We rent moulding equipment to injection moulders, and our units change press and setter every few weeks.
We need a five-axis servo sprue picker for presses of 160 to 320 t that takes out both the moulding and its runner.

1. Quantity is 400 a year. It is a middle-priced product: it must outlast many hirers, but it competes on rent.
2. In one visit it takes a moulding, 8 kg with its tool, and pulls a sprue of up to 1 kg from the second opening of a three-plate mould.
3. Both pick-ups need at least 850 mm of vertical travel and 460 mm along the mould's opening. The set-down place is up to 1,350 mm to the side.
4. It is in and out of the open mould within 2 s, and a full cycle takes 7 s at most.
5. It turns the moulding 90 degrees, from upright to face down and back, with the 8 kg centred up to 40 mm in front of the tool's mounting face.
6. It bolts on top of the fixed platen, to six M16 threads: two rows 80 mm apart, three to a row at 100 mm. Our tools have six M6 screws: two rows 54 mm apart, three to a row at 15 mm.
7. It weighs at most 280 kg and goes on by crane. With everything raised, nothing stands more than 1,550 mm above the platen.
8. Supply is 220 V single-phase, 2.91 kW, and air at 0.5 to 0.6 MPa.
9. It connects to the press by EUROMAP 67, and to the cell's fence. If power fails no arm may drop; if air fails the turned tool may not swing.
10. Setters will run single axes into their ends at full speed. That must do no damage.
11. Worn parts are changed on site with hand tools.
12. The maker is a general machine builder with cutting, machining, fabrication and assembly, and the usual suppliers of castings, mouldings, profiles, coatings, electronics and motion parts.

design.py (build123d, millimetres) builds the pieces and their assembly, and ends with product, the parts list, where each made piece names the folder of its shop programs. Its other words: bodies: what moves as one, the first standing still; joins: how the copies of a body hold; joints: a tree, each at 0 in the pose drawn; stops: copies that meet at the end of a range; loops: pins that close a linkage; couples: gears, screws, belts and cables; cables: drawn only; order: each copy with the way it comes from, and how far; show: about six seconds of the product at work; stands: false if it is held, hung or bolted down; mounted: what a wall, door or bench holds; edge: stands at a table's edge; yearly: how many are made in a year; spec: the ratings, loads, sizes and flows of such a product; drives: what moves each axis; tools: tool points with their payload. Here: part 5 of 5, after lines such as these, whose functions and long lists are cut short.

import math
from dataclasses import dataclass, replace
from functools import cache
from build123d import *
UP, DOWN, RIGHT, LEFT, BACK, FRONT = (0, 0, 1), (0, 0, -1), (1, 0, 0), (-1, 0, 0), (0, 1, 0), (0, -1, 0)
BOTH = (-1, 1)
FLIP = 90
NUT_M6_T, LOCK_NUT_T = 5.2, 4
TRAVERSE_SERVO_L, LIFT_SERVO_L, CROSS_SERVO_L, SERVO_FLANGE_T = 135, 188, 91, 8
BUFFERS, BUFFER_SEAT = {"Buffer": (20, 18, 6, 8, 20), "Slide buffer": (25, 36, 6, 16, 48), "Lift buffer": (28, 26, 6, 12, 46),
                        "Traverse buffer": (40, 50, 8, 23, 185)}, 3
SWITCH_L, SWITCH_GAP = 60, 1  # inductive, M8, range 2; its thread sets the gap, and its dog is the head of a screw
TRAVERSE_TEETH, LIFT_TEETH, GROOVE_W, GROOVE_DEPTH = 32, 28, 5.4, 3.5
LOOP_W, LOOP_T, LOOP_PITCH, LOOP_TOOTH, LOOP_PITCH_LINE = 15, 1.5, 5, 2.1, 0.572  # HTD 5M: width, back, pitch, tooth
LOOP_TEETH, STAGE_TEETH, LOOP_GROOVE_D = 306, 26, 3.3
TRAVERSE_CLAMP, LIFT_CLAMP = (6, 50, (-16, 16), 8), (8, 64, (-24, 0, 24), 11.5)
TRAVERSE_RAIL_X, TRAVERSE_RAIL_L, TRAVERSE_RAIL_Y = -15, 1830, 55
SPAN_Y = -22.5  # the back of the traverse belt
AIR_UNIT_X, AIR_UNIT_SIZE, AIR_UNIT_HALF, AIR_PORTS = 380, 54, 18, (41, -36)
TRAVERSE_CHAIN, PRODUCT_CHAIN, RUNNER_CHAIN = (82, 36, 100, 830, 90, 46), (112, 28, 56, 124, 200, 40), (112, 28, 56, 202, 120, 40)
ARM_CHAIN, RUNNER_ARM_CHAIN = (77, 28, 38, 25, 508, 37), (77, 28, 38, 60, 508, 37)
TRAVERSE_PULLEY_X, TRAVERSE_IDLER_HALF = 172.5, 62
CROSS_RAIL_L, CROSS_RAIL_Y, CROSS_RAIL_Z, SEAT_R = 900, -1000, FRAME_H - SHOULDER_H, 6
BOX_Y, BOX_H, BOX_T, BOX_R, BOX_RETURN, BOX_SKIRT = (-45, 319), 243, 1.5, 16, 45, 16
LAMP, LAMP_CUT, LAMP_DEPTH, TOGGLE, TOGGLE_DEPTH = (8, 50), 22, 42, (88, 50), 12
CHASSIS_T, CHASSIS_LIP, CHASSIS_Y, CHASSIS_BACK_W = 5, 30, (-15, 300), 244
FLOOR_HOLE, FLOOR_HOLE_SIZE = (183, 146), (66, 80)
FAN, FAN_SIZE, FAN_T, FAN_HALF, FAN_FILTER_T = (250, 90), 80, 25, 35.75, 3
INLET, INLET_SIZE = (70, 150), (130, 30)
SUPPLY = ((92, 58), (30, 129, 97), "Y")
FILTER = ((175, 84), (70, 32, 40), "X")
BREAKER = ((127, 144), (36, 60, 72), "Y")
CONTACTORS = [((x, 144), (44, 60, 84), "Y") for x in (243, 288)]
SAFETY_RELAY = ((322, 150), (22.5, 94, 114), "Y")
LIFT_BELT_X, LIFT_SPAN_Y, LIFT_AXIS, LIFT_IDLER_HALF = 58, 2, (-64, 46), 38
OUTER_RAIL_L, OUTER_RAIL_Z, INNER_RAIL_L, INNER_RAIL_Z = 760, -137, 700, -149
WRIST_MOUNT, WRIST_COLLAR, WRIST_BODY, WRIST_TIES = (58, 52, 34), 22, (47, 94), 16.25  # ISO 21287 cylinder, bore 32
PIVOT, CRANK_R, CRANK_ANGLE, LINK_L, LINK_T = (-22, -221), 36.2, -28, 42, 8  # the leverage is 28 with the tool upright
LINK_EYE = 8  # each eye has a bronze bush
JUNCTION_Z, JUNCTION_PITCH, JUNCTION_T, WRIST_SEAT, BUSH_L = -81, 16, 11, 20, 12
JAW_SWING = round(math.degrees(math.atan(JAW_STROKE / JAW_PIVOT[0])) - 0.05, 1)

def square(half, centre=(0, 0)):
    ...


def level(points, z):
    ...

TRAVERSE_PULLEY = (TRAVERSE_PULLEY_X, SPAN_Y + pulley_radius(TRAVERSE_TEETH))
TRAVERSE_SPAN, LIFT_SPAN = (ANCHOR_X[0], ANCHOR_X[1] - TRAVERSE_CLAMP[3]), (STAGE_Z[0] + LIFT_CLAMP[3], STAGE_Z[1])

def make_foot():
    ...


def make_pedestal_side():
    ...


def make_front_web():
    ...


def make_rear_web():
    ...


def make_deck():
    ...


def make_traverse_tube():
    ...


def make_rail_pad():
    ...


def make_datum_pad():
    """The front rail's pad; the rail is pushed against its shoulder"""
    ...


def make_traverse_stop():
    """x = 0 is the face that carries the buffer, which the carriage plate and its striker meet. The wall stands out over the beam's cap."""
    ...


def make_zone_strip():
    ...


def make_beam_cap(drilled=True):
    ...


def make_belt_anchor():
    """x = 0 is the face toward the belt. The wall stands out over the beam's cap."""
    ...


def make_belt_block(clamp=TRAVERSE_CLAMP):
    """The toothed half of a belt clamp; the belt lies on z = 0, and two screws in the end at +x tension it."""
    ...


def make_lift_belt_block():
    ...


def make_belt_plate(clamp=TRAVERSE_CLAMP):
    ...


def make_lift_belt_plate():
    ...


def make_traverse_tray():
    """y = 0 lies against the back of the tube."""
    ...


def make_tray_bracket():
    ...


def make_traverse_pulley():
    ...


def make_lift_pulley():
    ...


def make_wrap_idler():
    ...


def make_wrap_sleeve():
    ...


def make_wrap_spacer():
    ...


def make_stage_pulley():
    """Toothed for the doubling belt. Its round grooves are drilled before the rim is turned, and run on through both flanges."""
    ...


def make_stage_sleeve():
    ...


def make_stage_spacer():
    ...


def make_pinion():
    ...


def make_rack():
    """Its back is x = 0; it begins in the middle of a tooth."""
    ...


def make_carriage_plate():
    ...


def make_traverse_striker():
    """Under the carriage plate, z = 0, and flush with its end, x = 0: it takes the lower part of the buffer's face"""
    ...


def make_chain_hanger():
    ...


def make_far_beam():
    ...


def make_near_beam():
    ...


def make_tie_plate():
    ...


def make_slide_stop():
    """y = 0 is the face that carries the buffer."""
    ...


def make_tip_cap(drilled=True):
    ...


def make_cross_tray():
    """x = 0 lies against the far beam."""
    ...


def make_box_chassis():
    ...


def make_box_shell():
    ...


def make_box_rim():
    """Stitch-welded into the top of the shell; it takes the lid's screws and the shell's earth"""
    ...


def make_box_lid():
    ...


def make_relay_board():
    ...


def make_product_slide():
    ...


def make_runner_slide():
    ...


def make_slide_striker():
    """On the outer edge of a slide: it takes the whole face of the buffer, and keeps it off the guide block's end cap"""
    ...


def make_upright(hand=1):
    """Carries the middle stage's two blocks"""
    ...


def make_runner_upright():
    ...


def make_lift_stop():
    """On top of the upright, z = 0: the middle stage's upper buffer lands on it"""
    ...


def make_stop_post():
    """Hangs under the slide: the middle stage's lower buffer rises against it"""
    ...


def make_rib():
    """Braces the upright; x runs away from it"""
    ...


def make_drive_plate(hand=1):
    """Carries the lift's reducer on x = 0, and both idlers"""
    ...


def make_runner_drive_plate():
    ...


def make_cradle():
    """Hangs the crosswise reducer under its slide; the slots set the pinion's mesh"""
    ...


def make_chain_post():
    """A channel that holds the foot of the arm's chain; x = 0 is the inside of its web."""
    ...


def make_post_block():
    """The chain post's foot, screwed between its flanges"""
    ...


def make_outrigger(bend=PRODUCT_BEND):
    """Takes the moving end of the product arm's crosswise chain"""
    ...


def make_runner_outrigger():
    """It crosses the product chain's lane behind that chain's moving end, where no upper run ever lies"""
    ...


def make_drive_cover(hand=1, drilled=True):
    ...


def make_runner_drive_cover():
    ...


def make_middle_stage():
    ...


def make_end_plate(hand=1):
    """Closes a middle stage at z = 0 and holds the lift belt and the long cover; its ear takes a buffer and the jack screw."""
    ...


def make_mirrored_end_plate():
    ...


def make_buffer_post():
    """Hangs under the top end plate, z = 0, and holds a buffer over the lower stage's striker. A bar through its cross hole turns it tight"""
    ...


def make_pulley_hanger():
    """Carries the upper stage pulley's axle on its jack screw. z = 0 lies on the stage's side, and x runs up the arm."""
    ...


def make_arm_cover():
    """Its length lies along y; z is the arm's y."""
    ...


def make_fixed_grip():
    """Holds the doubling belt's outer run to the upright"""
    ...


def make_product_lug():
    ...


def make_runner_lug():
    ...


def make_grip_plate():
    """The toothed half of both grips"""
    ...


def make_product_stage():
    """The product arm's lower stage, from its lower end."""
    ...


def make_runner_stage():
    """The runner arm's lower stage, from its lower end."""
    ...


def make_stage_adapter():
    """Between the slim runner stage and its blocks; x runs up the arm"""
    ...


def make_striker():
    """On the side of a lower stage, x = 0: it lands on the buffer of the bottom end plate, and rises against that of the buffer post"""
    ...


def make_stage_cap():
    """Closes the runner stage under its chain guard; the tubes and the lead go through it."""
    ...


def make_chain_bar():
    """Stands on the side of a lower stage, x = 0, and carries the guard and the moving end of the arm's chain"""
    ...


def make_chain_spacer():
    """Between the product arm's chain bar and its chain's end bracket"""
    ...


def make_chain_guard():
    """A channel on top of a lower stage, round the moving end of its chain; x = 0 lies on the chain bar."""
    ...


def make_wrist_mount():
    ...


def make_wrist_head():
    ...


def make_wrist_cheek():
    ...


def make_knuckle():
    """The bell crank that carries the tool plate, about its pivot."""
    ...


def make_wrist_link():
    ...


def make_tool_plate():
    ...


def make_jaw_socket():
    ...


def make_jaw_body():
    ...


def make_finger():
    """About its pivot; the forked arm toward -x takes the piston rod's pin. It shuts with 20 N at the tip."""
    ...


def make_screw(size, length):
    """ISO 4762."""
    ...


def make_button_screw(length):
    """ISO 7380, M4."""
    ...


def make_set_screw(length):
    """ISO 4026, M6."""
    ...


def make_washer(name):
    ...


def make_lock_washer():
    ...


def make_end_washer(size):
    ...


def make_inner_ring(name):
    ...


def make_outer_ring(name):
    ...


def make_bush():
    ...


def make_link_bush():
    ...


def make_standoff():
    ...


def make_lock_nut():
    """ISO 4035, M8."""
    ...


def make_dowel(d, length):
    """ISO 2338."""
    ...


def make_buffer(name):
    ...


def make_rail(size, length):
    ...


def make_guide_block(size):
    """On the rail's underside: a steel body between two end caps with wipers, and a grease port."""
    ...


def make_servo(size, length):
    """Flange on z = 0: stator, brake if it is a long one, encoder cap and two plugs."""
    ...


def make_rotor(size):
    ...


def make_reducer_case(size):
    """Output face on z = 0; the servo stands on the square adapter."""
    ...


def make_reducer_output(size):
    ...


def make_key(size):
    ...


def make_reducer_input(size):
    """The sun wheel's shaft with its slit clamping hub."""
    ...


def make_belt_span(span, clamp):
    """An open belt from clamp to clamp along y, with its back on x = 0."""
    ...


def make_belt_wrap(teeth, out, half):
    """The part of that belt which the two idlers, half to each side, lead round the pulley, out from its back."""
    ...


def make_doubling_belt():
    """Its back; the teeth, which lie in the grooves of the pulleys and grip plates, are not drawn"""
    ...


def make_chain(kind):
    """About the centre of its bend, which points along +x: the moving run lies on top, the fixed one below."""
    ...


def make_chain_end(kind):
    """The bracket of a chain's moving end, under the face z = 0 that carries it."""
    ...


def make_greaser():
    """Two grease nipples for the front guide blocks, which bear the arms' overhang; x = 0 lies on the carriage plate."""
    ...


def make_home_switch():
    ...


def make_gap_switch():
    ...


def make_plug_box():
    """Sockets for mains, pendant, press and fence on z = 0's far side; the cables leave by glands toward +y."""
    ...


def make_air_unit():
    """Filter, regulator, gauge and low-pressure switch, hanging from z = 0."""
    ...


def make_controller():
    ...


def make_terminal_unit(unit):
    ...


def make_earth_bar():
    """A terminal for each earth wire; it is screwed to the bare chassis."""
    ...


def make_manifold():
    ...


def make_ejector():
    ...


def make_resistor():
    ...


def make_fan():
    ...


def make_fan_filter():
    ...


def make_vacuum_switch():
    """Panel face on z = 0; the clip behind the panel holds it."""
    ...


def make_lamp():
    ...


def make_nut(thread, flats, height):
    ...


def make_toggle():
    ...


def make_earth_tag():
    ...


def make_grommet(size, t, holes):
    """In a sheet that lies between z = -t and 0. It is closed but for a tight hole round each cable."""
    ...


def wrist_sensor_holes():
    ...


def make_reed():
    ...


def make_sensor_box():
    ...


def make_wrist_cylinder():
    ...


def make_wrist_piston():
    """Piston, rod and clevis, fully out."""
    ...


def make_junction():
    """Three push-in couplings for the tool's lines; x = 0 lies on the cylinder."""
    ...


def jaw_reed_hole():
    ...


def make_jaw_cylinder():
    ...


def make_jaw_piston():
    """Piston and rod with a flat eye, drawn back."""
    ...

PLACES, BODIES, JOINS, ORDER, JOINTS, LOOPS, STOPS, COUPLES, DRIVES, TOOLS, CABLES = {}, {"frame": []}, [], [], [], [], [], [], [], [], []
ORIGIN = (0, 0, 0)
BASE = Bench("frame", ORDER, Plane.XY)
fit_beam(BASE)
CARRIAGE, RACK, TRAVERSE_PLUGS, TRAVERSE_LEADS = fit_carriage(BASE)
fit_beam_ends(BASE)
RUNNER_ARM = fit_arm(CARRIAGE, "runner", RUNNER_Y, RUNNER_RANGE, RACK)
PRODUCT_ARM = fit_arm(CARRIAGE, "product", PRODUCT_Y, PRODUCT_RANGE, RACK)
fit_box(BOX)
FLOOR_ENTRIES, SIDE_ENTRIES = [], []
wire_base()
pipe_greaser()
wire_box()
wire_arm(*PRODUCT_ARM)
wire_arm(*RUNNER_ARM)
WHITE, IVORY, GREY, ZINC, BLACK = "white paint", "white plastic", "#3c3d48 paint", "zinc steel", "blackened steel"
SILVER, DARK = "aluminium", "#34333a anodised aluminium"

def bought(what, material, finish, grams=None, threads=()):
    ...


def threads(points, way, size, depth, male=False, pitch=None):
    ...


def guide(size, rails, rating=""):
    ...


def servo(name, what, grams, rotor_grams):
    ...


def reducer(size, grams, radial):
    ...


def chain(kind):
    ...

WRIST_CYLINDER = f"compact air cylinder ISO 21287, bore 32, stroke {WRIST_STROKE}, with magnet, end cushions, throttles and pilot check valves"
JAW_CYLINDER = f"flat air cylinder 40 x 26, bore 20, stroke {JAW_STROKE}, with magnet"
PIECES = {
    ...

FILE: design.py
    **guide(25, ["Traverse rail"], ", four rows, dynamic rating 24 kN or more, pressed or lifted"),
    **guide(20, ["Crosswise rail", "Outer rail", "Inner rail"]),
    **servo("Traverse servo", "AC servo motor 80 mm, 750 W, 220 V, 2.39 N m, 17-bit encoder", 2000, 500),
    **servo("Lift servo", "AC servo motor 80 mm, 750 W, 220 V, 2.39 N m, 17-bit encoder, brake 4 N m, 24 V 12 W", 2800, 500),
    **servo("Crosswise servo", "AC servo motor 60 mm, 400 W, 220 V, 1.27 N m, 17-bit encoder", 950, 220),
    **reducer(80, 1250, 1300),
    **reducer(60, 550, 650),
    **{f"{axis} belt{part}": bought(f"open timing belt HTD 8M x 25 with high-flex steel cords, {axis.lower()}", "TPU", "white plastic")
       for axis in ("Traverse", "Lift") for part in ("", " wrap")},
    "Doubling belt": bought(f"endless timing belt HTD 5M x 15 with steel cords, {LOOP_TEETH} teeth, back {LOOP_T}, working tension 1000 N", "TPU", "black rubber"),
    "Traverse chain": chain(TRAVERSE_CHAIN),
    "Product chain": chain(PRODUCT_CHAIN),
    "Runner chain": chain(RUNNER_CHAIN),
    "Arm chain": chain(ARM_CHAIN),
    "Runner arm chain": chain(RUNNER_ARM_CHAIN),
    **{f"{name} chain end": bought(f"moving end bracket for a {kind[1]} x {kind[2]} cable carrier, with strain relief", "PA6-GF30", "black plastic")
       for name, kind in (("Traverse", TRAVERSE_CHAIN), ("Crosswise", PRODUCT_CHAIN), ("Arm", ARM_CHAIN))},
    **{name: bought(f"elastomer buffer {d} x {length}, counterbored for M{screw}, stroke {stroke}, {energy} J", "TPU", "#b9b39a plastic")
       for name, (d, length, screw, stroke, energy) in BUFFERS.items()},
    "Greaser": bought("grease nipple block, two lines", "brass", "chrome"),
    "Home switch": bought("inductive proximity switch M8, 24 V, PNP, range 2 mm", "brass", "chrome", 18, threads([(0, 0, SWITCH_L - 6)], DOWN, 8, SWITCH_L - 6, male=True)),
    "Gap switch": bought("photoelectric switch 18 x 48, 24 V, background suppression, set to 100 mm", "PBT-GF30", "#27406b plastic", 30),
    "Plug box": bought("connector box with four keyed sockets: mains 250 V 20 A, pendant with emergency stop, press (EUROMAP 67), fence", "PA6-GF30", "grey plastic", 300),
    "Air unit": bought("filter-regulator G1/4, 10 bar, with gauge and pressure switch", "aluminium", "grey paint", 450,
                       threads([(i * AIR_UNIT_HALF, 0, 0) for i in BOTH], DOWN, 5, 12)),
    "Controller": bought("robot controller with five servo drives and dynamic braking, 220 V, 3 x 750 W and 2 x 400 W", "aluminium", "dark grey paint", 4200),
    "Power supply": bought("power supply 220 V to 24 V, 100 W", "aluminium", "aluminium", 340),
    "Mains filter": bought("mains filter 250 V 20 A, finger-safe terminals", "steel", "zinc steel", 200),
    "Breaker": bought("circuit breaker 2-pole, 250 V 16 A, curve C, finger-safe terminals", "PA6", "light grey plastic", 220),
    "Contactor": bought("contactor 25 A with mirror contact, coil 24 V 3.5 W", "PA6", "dark grey plastic", 370),
    "Safety relay": bought("safety relay, two channels, four force-guided contacts, monitored reset, 24 V 2.5 W", "PA6", "yellow plastic", 190),
    "Earth bar": bought("earth bar, six ways", "brass", "brass"),
    "Braking resistor": bought("braking resistor 50 ohm 100 W with thermal cut-out", "aluminium", "aluminium", 160),
    "Valve manifold": bought("manifold with eight 5/2 solenoid valves, the first bistable, 24 V 1.5 W each, and a check valve in its inlet", "aluminium", "aluminium", 780),
    "Ejector": bought("vacuum ejector, nozzle 1.0", "PBT-GF30", "black plastic", 16),
    "Vacuum switch": bought("digital vacuum switch 30 x 30, 24 V, with panel clip", "ABS", "#a9c3e0 plastic", 40),
    "Fan": bought("fan 80 x 25, 24 V 2 W", "PBT-GF30", "black plastic", 85, threads(level(square(FAN_HALF), 0), UP, 4, FAN_T)),
    "Fan filter": bought("filter guard 80, with mat", "ABS", "black plastic", 20),
    "Lamp": bought("alarm lamp with buzzer, 22 mm, 24 V 0.5 W", "PC", "red plastic", 25, threads([ORIGIN], DOWN, LAMP_CUT, 14, True, 1.5)),
    "Lamp nut": bought("panel nut M22 x 1.5", "PA6", "black plastic", None, threads([ORIGIN], UP, LAMP_CUT, 6, False, 1.5)),
    "Brake release switch": bought("toggle switch, momentary to either side, 24 V 3 A", "brass", "dark grey plastic", 5, threads([(0, 0, 4)], DOWN, 6, 4 + BOX_T, True, 0.75)),
    "Switch nut": bought("panel nut M6 x 0.75", "brass", "chrome", None, threads([ORIGIN], UP, 6, 2, False, 0.75)),
    "Grommet": bought("split cable grommet 130 x 30, which seals and grips each cable", "rubber EPDM", "black rubber"),
    "Floor grommet": bought("split cable grommet 66 x 80, which seals and grips each cable", "rubber EPDM", "black rubber"),
    "Lock washer": bought("toothed lock washer DIN 6798 A 4.3", "steel", ZINC),
    "Earth tag": bought("earth tag M4", "brass", "brass"),
    "Wrist cylinder": bought(WRIST_CYLINDER, "aluminium", DARK, 410, threads([(WRIST_BODY[0] / 2, 0, JUNCTION_Z + i * JUNCTION_PITCH / 2) for i in BOTH], LEFT, 3, 6.5)
                             + threads(wrist_sensor_holes(), FRONT, 3, 6.5)),
    "Wrist piston": bought(WRIST_CYLINDER, "steel", "steel"),
    "Cylinder switch": bought("magnetic cylinder switch, 24 V, PNP", "PA6", "black plastic", 5),
    "Sensor box": bought("sensor box, four M8 sockets", "PBT-GF30", "black plastic", 30),
    "Junction": bought("push-in junction block, three lines", "PBT-GF30", "black plastic", 18),
    "Jaw cylinder": bought(JAW_CYLINDER, "aluminium", DARK, 180, threads([jaw_reed_hole()], RIGHT, 3, 6.5)),
    "Jaw piston": bought(JAW_CYLINDER, "steel", "steel"),
    "Bush": bought("plain bush 8 x 10 x 12", "phosphor bronze", "bronze"),
    "Link bush": bought(f"self-lubricating plain bush 6 x {LINK_EYE} x {LINK_T}", "phosphor bronze", "bronze"),
}


def copies(name, piece):
    return [place * piece for place in PLACES[name]]


if __name__ == "__main__":
    assembly = Compound(children=[
        *copies("Foot", make_foot()),  # Foot
        *copies("Pedestal side", make_pedestal_side()),  # Pedestal side
        *copies("Front web", make_front_web()),  # Front web
        *copies("Rear web", make_rear_web()),  # Rear web
        *copies("Deck", make_deck()),  # Deck
        *copies("Traverse tube", make_traverse_tube()),  # Traverse tube
        *copies("Rail pad", make_rail_pad()),  # Rail pad
        *copies("Datum pad", make_datum_pad()),  # Datum pad
        *copies("Traverse stop", make_traverse_stop()),  # Traverse stop
        *copies("Zone strip", make_zone_strip()),  # Zone strip
        *copies("Beam cap", make_beam_cap()),  # Beam cap
        *copies("Belt anchor", make_belt_anchor()),  # Belt anchor
        *copies("Belt block", make_belt_block()),  # Belt block
        *copies("Belt plate", make_belt_plate()),  # Belt plate
        *copies("Lift belt block", make_lift_belt_block()),  # Lift belt block
        *copies("Lift belt plate", make_lift_belt_plate()),  # Lift belt plate
        *copies("Traverse tray", make_traverse_tray()),  # Traverse tray
        *copies("Tray bracket", make_tray_bracket()),  # Tray bracket
        *copies("Traverse pulley", make_traverse_pulley()),  # Traverse pulley
        *copies("Lift pulley", make_lift_pulley()),  # Lift pulley
        *copies("Wrap idler", make_wrap_idler()),  # Wrap idler
        *copies("Wrap sleeve", make_wrap_sleeve()),  # Wrap sleeve
        *copies("Wrap spacer", make_wrap_spacer()),  # Wrap spacer
        *copies("Stage pulley", make_stage_pulley()),  # Stage pulley
        *copies("Stage sleeve", make_stage_sleeve()),  # Stage sleeve
        *copies("Stage spacer", make_stage_spacer()),  # Stage spacer
        *copies("Pinion", make_pinion()),  # Pinion
        *copies("Rack", make_rack()),  # Rack
        *copies("Carriage plate", make_carriage_plate()),  # Carriage plate
        *copies("Traverse striker", make_traverse_striker()),  # Traverse striker
        *copies("Chain hanger", make_chain_hanger()),  # Chain hanger
        *copies("Far beam", make_far_beam()),  # Far beam
        *copies("Near beam", make_near_beam()),  # Near beam
        *copies("Tie plate", make_tie_plate()),  # Tie plate
        *copies("Slide stop", make_slide_stop()),  # Slide stop
        *copies("Tip cap", make_tip_cap()),  # Tip cap
        *copies("Cross tray", make_cross_tray()),  # Cross tray
        *copies("Box chassis", make_box_chassis()),  # Box chassis
        *copies("Box shell", make_box_shell()),  # Box shell
        *copies("Box rim", make_box_rim()),  # Box rim
        *copies("Box lid", make_box_lid()),  # Box lid
        *copies("Relay board", make_relay_board()),  # Relay board
        *copies("Product slide", make_product_slide()),  # Product slide
        *copies("Runner slide", make_runner_slide()),  # Runner slide
        *copies("Slide striker", make_slide_striker()),  # Slide striker
        *copies("Upright", make_upright()),  # Upright
        *copies("Runner upright", make_runner_upright()),  # Runner upright
        *copies("Lift stop", make_lift_stop()),  # Lift stop
        *copies("Stop post", make_stop_post()),  # Stop post
        *copies("Rib", make_rib()),  # Rib
        *copies("Drive plate", make_drive_plate()),  # Drive plate
        *copies("Runner drive plate", make_runner_drive_plate()),  # Runner drive plate
        *copies("Cradle", make_cradle()),  # Cradle
        *copies("Chain post", make_chain_post()),  # Chain post
        *copies("Post block", make_post_block()),  # Post block
        *copies("Outrigger", make_outrigger()),  # Outrigger
        *copies("Runner outrigger", make_runner_outrigger()),  # Runner outrigger
        *copies("Drive cover", make_drive_cover()),  # Drive cover
        *copies("Runner drive cover", make_runner_drive_cover()),  # Runner drive cover
        *copies("Middle stage", make_middle_stage()),  # Middle stage
        *copies("End plate", make_end_plate()),  # End plate
        *copies("Mirrored end plate", make_mirrored_end_plate()),  # Mirrored end plate
        *copies("Buffer post", make_buffer_post()),  # Buffer post
        *copies("Pulley hanger", make_pulley_hanger()),  # Pulley hanger
        *copies("Arm cover", make_arm_cover()),  # Arm cover
        *copies("Fixed grip", make_fixed_grip()),  # Fixed grip
        *copies("Product lug", make_product_lug()),  # Product lug
        *copies("Runner lug", make_runner_lug()),  # Runner lug
        *copies("Grip plate", make_grip_plate()),  # Grip plate
        *copies("Product stage", make_product_stage()),  # Product stage
        *copies("Runner stage", make_runner_stage()),  # Runner stage
        *copies("Stage adapter", make_stage_adapter()),  # Stage adapter
        *copies("Striker", make_striker()),  # Striker
        *copies("Stage cap", make_stage_cap()),  # Stage cap
        *copies("Chain bar", make_chain_bar()),  # Chain bar
        *copies("Chain spacer", make_chain_spacer()),  # Chain spacer
        *copies("Chain guard", make_chain_guard()),  # Chain guard
        *copies("Wrist mount", make_wrist_mount()),  # Wrist mount
        *copies("Wrist head", make_wrist_head()),  # Wrist head
        *copies("Wrist cheek", make_wrist_cheek()),  # Wrist cheek
        *copies("Knuckle", make_knuckle()),  # Knuckle
        *copies("Wrist link", make_wrist_link()),  # Wrist link
        *copies("Tool plate", make_tool_plate()),  # Tool plate
        *copies("Jaw socket", make_jaw_socket()),  # Jaw socket
        *copies("Jaw body", make_jaw_body()),  # Jaw body
        *copies("Finger", make_finger()),  # Finger
        *copies("Traverse rail", make_rail(25, TRAVERSE_RAIL_L)),  # Traverse rail
        *copies("Guide block 25", make_guide_block(25)),  # Guide block 25
        *copies("Crosswise rail", make_rail(20, CROSS_RAIL_L)),  # Crosswise rail
        *copies("Outer rail", make_rail(20, OUTER_RAIL_L)),  # Outer rail
        *copies("Inner rail", make_rail(20, INNER_RAIL_L)),  # Inner rail
        *copies("Guide block 20", make_guide_block(20)),  # Guide block 20
        *copies("Traverse servo", make_servo(80, TRAVERSE_SERVO_L)),  # Traverse servo
        *copies("Traverse servo rotor", make_rotor(80)),  # Traverse servo rotor
        *copies("Lift servo", make_servo(80, LIFT_SERVO_L)),  # Lift servo
        *copies("Lift servo rotor", make_rotor(80)),  # Lift servo rotor
        *copies("Crosswise servo", make_servo(60, CROSS_SERVO_L)),  # Crosswise servo
        *copies("Crosswise servo rotor", make_rotor(60)),  # Crosswise servo rotor
        *copies("Reducer case 80", make_reducer_case(80)),  # Reducer case 80
        *copies("Reducer output 80", make_reducer_output(80)),  # Reducer output 80
        *copies("Reducer input 80", make_reducer_input(80)),  # Reducer input 80
        *copies("Key 80", make_key(80)),  # Key 80
        *copies("End washer 80", make_end_washer(80)),  # End washer 80
        *copies("Reducer case 60", make_reducer_case(60)),  # Reducer case 60
        *copies("Reducer output 60", make_reducer_output(60)),  # Reducer output 60
        *copies("Reducer input 60", make_reducer_input(60)),  # Reducer input 60
        *copies("Key 60", make_key(60)),  # Key 60
        *copies("End washer 60", make_end_washer(60)),  # End washer 60
        *copies("Outer ring 6002", make_outer_ring("6002")),  # Outer ring 6002
        *copies("Inner ring 6002", make_inner_ring("6002")),  # Inner ring 6002
        *copies("Outer ring 6900", make_outer_ring("6900")),  # Outer ring 6900
        *copies("Inner ring 6900", make_inner_ring("6900")),  # Inner ring 6900
        *copies("Traverse belt", make_belt_span(TRAVERSE_SPAN, TRAVERSE_CLAMP)),  # Traverse belt
        *copies("Traverse belt wrap", make_belt_wrap(TRAVERSE_TEETH, TRAVERSE_PULLEY[1] - SPAN_Y, TRAVERSE_IDLER_HALF)),  # Traverse belt wrap
        *copies("Lift belt", make_belt_span(LIFT_SPAN, LIFT_CLAMP)),  # Lift belt
        *copies("Lift belt wrap", make_belt_wrap(LIFT_TEETH, LIFT_SPAN_Y - LIFT_AXIS[0], LIFT_IDLER_HALF)),  # Lift belt wrap
        *copies("Doubling belt", make_doubling_belt()),  # Doubling belt
        *copies("Traverse chain", make_chain(TRAVERSE_CHAIN)),  # Traverse chain
        *copies("Product chain", make_chain(PRODUCT_CHAIN)),  # Product chain
        *copies("Runner chain", make_chain(RUNNER_CHAIN)),  # Runner chain
        *copies("Arm chain", make_chain(ARM_CHAIN)),  # Arm chain
        *copies("Runner arm chain", make_chain(RUNNER_ARM_CHAIN)),  # Runner arm chain
        *copies("Traverse chain end", make_chain_end(TRAVERSE_CHAIN)),  # Traverse chain end
        *copies("Crosswise chain end", make_chain_end(PRODUCT_CHAIN)),  # Crosswise chain end
        *copies("Arm chain end", make_chain_end(ARM_CHAIN)),  # Arm chain end
        *copies("Buffer", make_buffer("Buffer")),  # Buffer
        *copies("Slide buffer", make_buffer("Slide buffer")),  # Slide buffer
        *copies("Lift buffer", make_buffer("Lift buffer")),  # Lift buffer
        *copies("Traverse buffer", make_buffer("Traverse buffer")),  # Traverse buffer
        *copies("Greaser", make_greaser()),  # Greaser
        *copies("Home switch", make_home_switch()),  # Home switch
        *copies("Gap switch", make_gap_switch()),  # Gap switch
        *copies("Cylinder switch", make_reed()),  # Cylinder switch
        *copies("Sensor box", make_sensor_box()),  # Sensor box
        *copies("Plug box", make_plug_box()),  # Plug box
        *copies("Air unit", make_air_unit()),  # Air unit
        *copies("Controller", make_controller()),  # Controller
        *copies("Ejector", make_ejector()),  # Ejector
        *copies("Fan", make_fan()),  # Fan
        *copies("Fan filter", make_fan_filter()),  # Fan filter
        *copies("Vacuum switch", make_vacuum_switch()),  # Vacuum switch
        *copies("Lamp", make_lamp()),  # Lamp
        *copies("Earth tag", make_earth_tag()),  # Earth tag
        *copies("Wrist cylinder", make_wrist_cylinder()),  # Wrist cylinder
        *copies("Wrist piston", make_wrist_piston()),  # Wrist piston
        *copies("Junction", make_junction()),  # Junction
        *copies("Jaw cylinder", make_jaw_cylinder()),  # Jaw cylinder
        *copies("Jaw piston", make_jaw_piston()),  # Jaw piston
        *copies("Bush", make_bush()),  # Bush
        *copies("Link bush", make_link_bush()),  # Link bush
        *copies("Standoff", make_standoff()),  # Standoff
        *copies("Lock nut", make_lock_nut()),  # Lock nut
        *copies("Power supply", make_terminal_unit(SUPPLY)),  # Power supply
        *copies("Mains filter", make_terminal_unit(FILTER)),  # Mains filter
        *copies("Breaker", make_terminal_unit(BREAKER)),  # Breaker
        *copies("Contactor", make_terminal_unit(CONTACTORS[0])),  # Contactor
        *copies("Safety relay", make_terminal_unit(SAFETY_RELAY)),  # Safety relay
        *copies("Earth bar", make_earth_bar()),  # Earth bar
        *copies("Valve manifold", make_manifold()),  # Valve manifold
        *copies("Braking resistor", make_resistor()),  # Braking resistor
        *copies("Brake release switch", make_toggle()),  # Brake release switch

        *copies("Switch nut", make_nut(6, 8, 2)),  # Switch nut
        *copies("Lamp nut", make_nut(LAMP_CUT, 27, 6)),  # Lamp nut
        *copies("Nut M6", make_nut(6, 10, NUT_M6_T)),  # Nut M6
        *copies("Nut M4", make_nut(4, 7, 3.2)),  # Nut M4
        *copies("Grommet", make_grommet(INLET_SIZE, BOX_T, SIDE_ENTRIES)),  # Grommet
        *copies("Floor grommet", make_grommet(FLOOR_HOLE_SIZE, CHASSIS_T, FLOOR_ENTRIES)),  # Floor grommet
        *copies("Lock washer", make_lock_washer()),  # Lock washer
        *copies("Washer M6", make_washer("Washer M6")),  # Washer M6
        *copies("Pulley washer", make_washer("Pulley washer")),  # Pulley washer
        *copies("Idler washer", make_washer("Idler washer")),  # Idler washer
        *copies("Button screw M4x6", make_button_screw(6)),  # Button screw M4x6
        *copies("Button screw M4x10", make_button_screw(10)),  # Button screw M4x10
        *copies("Button screw M4x12", make_button_screw(12)),  # Button screw M4x12
        *copies("Dowel 4x12", make_dowel(4, 12)),  # Dowel 4x12
        *copies("Dowel 5x24", make_dowel(5, 24)),  # Dowel 5x24
        *copies("Dowel 6x16", make_dowel(6, 16)),  # Dowel 6x16
        *copies("Dowel 6x40", make_dowel(6, 40)),  # Dowel 6x40
        *copies("Dowel 6x55", make_dowel(6, 55)),  # Dowel 6x55
        *copies("Dowel 8x55", make_dowel(8, 55)),  # Dowel 8x55
        *copies("Dowel 10x24", make_dowel(10, 24)),  # Dowel 10x24
        *copies("Screw M3x6", make_screw(3, 6)),  # Screw M3x6
        *copies("Screw M3x10", make_screw(3, 10)),  # Screw M3x10
        *copies("Screw M3x16", make_screw(3, 16)),  # Screw M3x16
        *copies("Screw M4x6", make_screw(4, 6)),  # Screw M4x6
        *copies("Screw M4x8", make_screw(4, 8)),  # Screw M4x8
        *copies("Screw M4x10", make_screw(4, 10)),  # Screw M4x10
        *copies("Screw M4x12", make_screw(4, 12)),  # Screw M4x12
        *copies("Screw M4x16", make_screw(4, 16)),  # Screw M4x16
        *copies("Screw M4x25", make_screw(4, 25)),  # Screw M4x25
        *copies("Screw M4x30", make_screw(4, 30)),  # Screw M4x30
        *copies("Screw M4x55", make_screw(4, 55)),  # Screw M4x55
        *copies("Screw M4x90", make_screw(4, 90)),  # Screw M4x90
        *copies("Screw M5x8", make_screw(5, 8)),  # Screw M5x8
        *copies("Screw M5x12", make_screw(5, 12)),  # Screw M5x12
        *copies("Screw M5x16", make_screw(5, 16)),  # Screw M5x16
        *copies("Screw M5x20", make_screw(5, 20)),  # Screw M5x20
        *copies("Screw M5x35", make_screw(5, 35)),  # Screw M5x35
        *copies("Screw M5x40", make_screw(5, 40)),  # Screw M5x40
        *copies("Screw M5x45", make_screw(5, 45)),  # Screw M5x45
        *copies("Screw M5x120", make_screw(5, 120)),  # Screw M5x120
        *copies("Screw M6x8", make_screw(6, 8)),  # Screw M6x8
        *copies("Screw M6x12", make_screw(6, 12)),  # Screw M6x12
        *copies("Screw M6x16", make_screw(6, 16)),  # Screw M6x16
        *copies("Screw M6x20", make_screw(6, 20)),  # Screw M6x20
        *copies("Screw M6x25", make_screw(6, 25)),  # Screw M6x25
        *copies("Screw M6x35", make_screw(6, 35)),  # Screw M6x35
        *copies("Screw M6x40", make_screw(6, 40)),  # Screw M6x40
        *copies("Screw M6x55", make_screw(6, 55)),  # Screw M6x55
        *copies("Set screw M6x30", make_set_screw(30)),  # Set screw M6x30
        *copies("Set screw M6x35", make_set_screw(35)),  # Set screw M6x35
        *copies("Screw M8x16", make_screw(8, 16)),  # Screw M8x16
        *copies("Screw M8x20", make_screw(8, 20)),  # Screw M8x20
        *copies("Screw M8x25", make_screw(8, 25)),  # Screw M8x25
        *copies("Screw M8x30", make_screw(8, 30)),  # Screw M8x30
        *copies("Screw M8x35", make_screw(8, 35)),  # Screw M8x35
        *copies("Screw M8x40", make_screw(8, 40)),  # Screw M8x40
    ])

product = {
    "name": "Five-axis servo sprue picker",
    "yearly": 400,
    "pieces": PIECES,
    "bodies": BODIES,
    "joins": JOINS,
    "joints": JOINTS,
    "loops": LOOPS,
    "stops": STOPS,
    "couples": COUPLES,
    "drives": DRIVES,
    "tools": TOOLS,
    # 220 V, 13 A: plug box, traverse chain, breaker C16, mains filter, two contactors in series, controller; all in 2.5 mm2. The mains' earth and those of filter,
    #   supply and shell have a terminal each on the earth bar, and the beam has its own bond; each motor's case is earthed by the fourth core of its cable.
    # 24 V, 4.2 A (3.5 A used with everything on): from the breaker through the power supply to the relay board, which feeds the controller's logic by the bus
    #   cable, the safety relay and both contactors' coils (0.4 A), both brakes (0.5 A each), nine valve coils (0.06 A each), fan, lamp and the switches.
    #   Their leads are sheathed cables.
    # Drives 1 to 5 of the controller (5 A, peak 15 A): product cross, product lift, runner cross, runner lift, traverse. Each has a motor cable (4 x 0.75 mm2,
    #   the lifts' with a brake pair) and an encoder cable. The home switches of drives 1, 3 and 5 and the gap switch go to their signal sockets.
    #   The braking resistor hangs on the drives' DC link.
    # Stop circuit, two channels: the pendant's stop button, the press's stop button, the press's gate and the cell's fence lie in series (pendant's stop, press
    #   and fence cables, the board, the safety relay's cable). The safety relay's four contacts feed one contactor each, the brakes, and the coils of the press's
    #   two permits; it resets from the pendant, and only through both contactors' mirror contacts. Two more contacts of the pendant's button stop the press.
    #   Without power the drives short their motors, which brakes every axis.
    # Brakes: from the safety relay through K6 and K7, the bus and the lifts' motor cables. With these relays off, the toggle switch frees one brake at a time,
    #   and that arm sinks slowly against its shorted motor.
    # Press: it may close its mould only while K1 (the controller) is on and either both arms stand on their lifts' home switches (K3, K4) or the zone switch
    #   sees its strip (K5). K2 lets it eject. It reports mould open, ejector forward and ejector back.
    # Inputs by the board and the bus: those three switches, four vacuum switches, the air unit's pressure switch (through the traverse chain), and through
    #   the arms' chains the wrist's two switches, two for a tool, and the jaw's, which sees the piston stop short on a sprue.
    # Air, 0.5 to 0.6 MPa: air unit, traverse chain, manifold; valve 1 wrist, 2 jaw, 3 and 4 grippers, 5 to 8 ejectors. Without current the wrist's valve stays
    #   where it is and the others grip; without air the check valves hold the wrist.
    #   One gripping and two suction circuits are piped to the wrist; the other three are plugged in the box until a tool needs them.
    # The robot works inside the moulding cell's fence, so its belts and pinions have no guards of their own.
    "cables": CABLES,
    "order": ORDER,
    "show": [
        {"move": {"product lift": 400, "runner lift": 400}, "seconds": 0.9},
        {"move": {"product cross": -110, "runner cross": 90}, "seconds": 0.4},
        {"move": {"jaw": JAW_SWING}, "seconds": 0.2},
        {"move": {"jaw": 0}, "seconds": 0.2},
        {"move": {"product cross": 0, "runner cross": 0}, "seconds": 0.4},
        {"move": {"product lift": 0, "runner lift": 0}, "seconds": 0.8},
        {"move": {"traverse": 800}, "seconds": 1},
        {"move": {"jaw": JAW_SWING, "wrist": FLIP}, "seconds": 0.4},
        {"move": {"product lift": 250}, "seconds": 0.5},
        {"move": {"product lift": 0}, "seconds": 0.5},
        {"move": {"traverse": 0, "wrist": 0, "jaw": 0}, "seconds": 1},
    ],
    "stands": False,
    "mounted": ["Foot-1"],
    "edge": [0, -1, 100],
    "spec": {"size": [2152, 1476, 1344], "grams": 246000, "volts": 220, "watts": 2910},
}
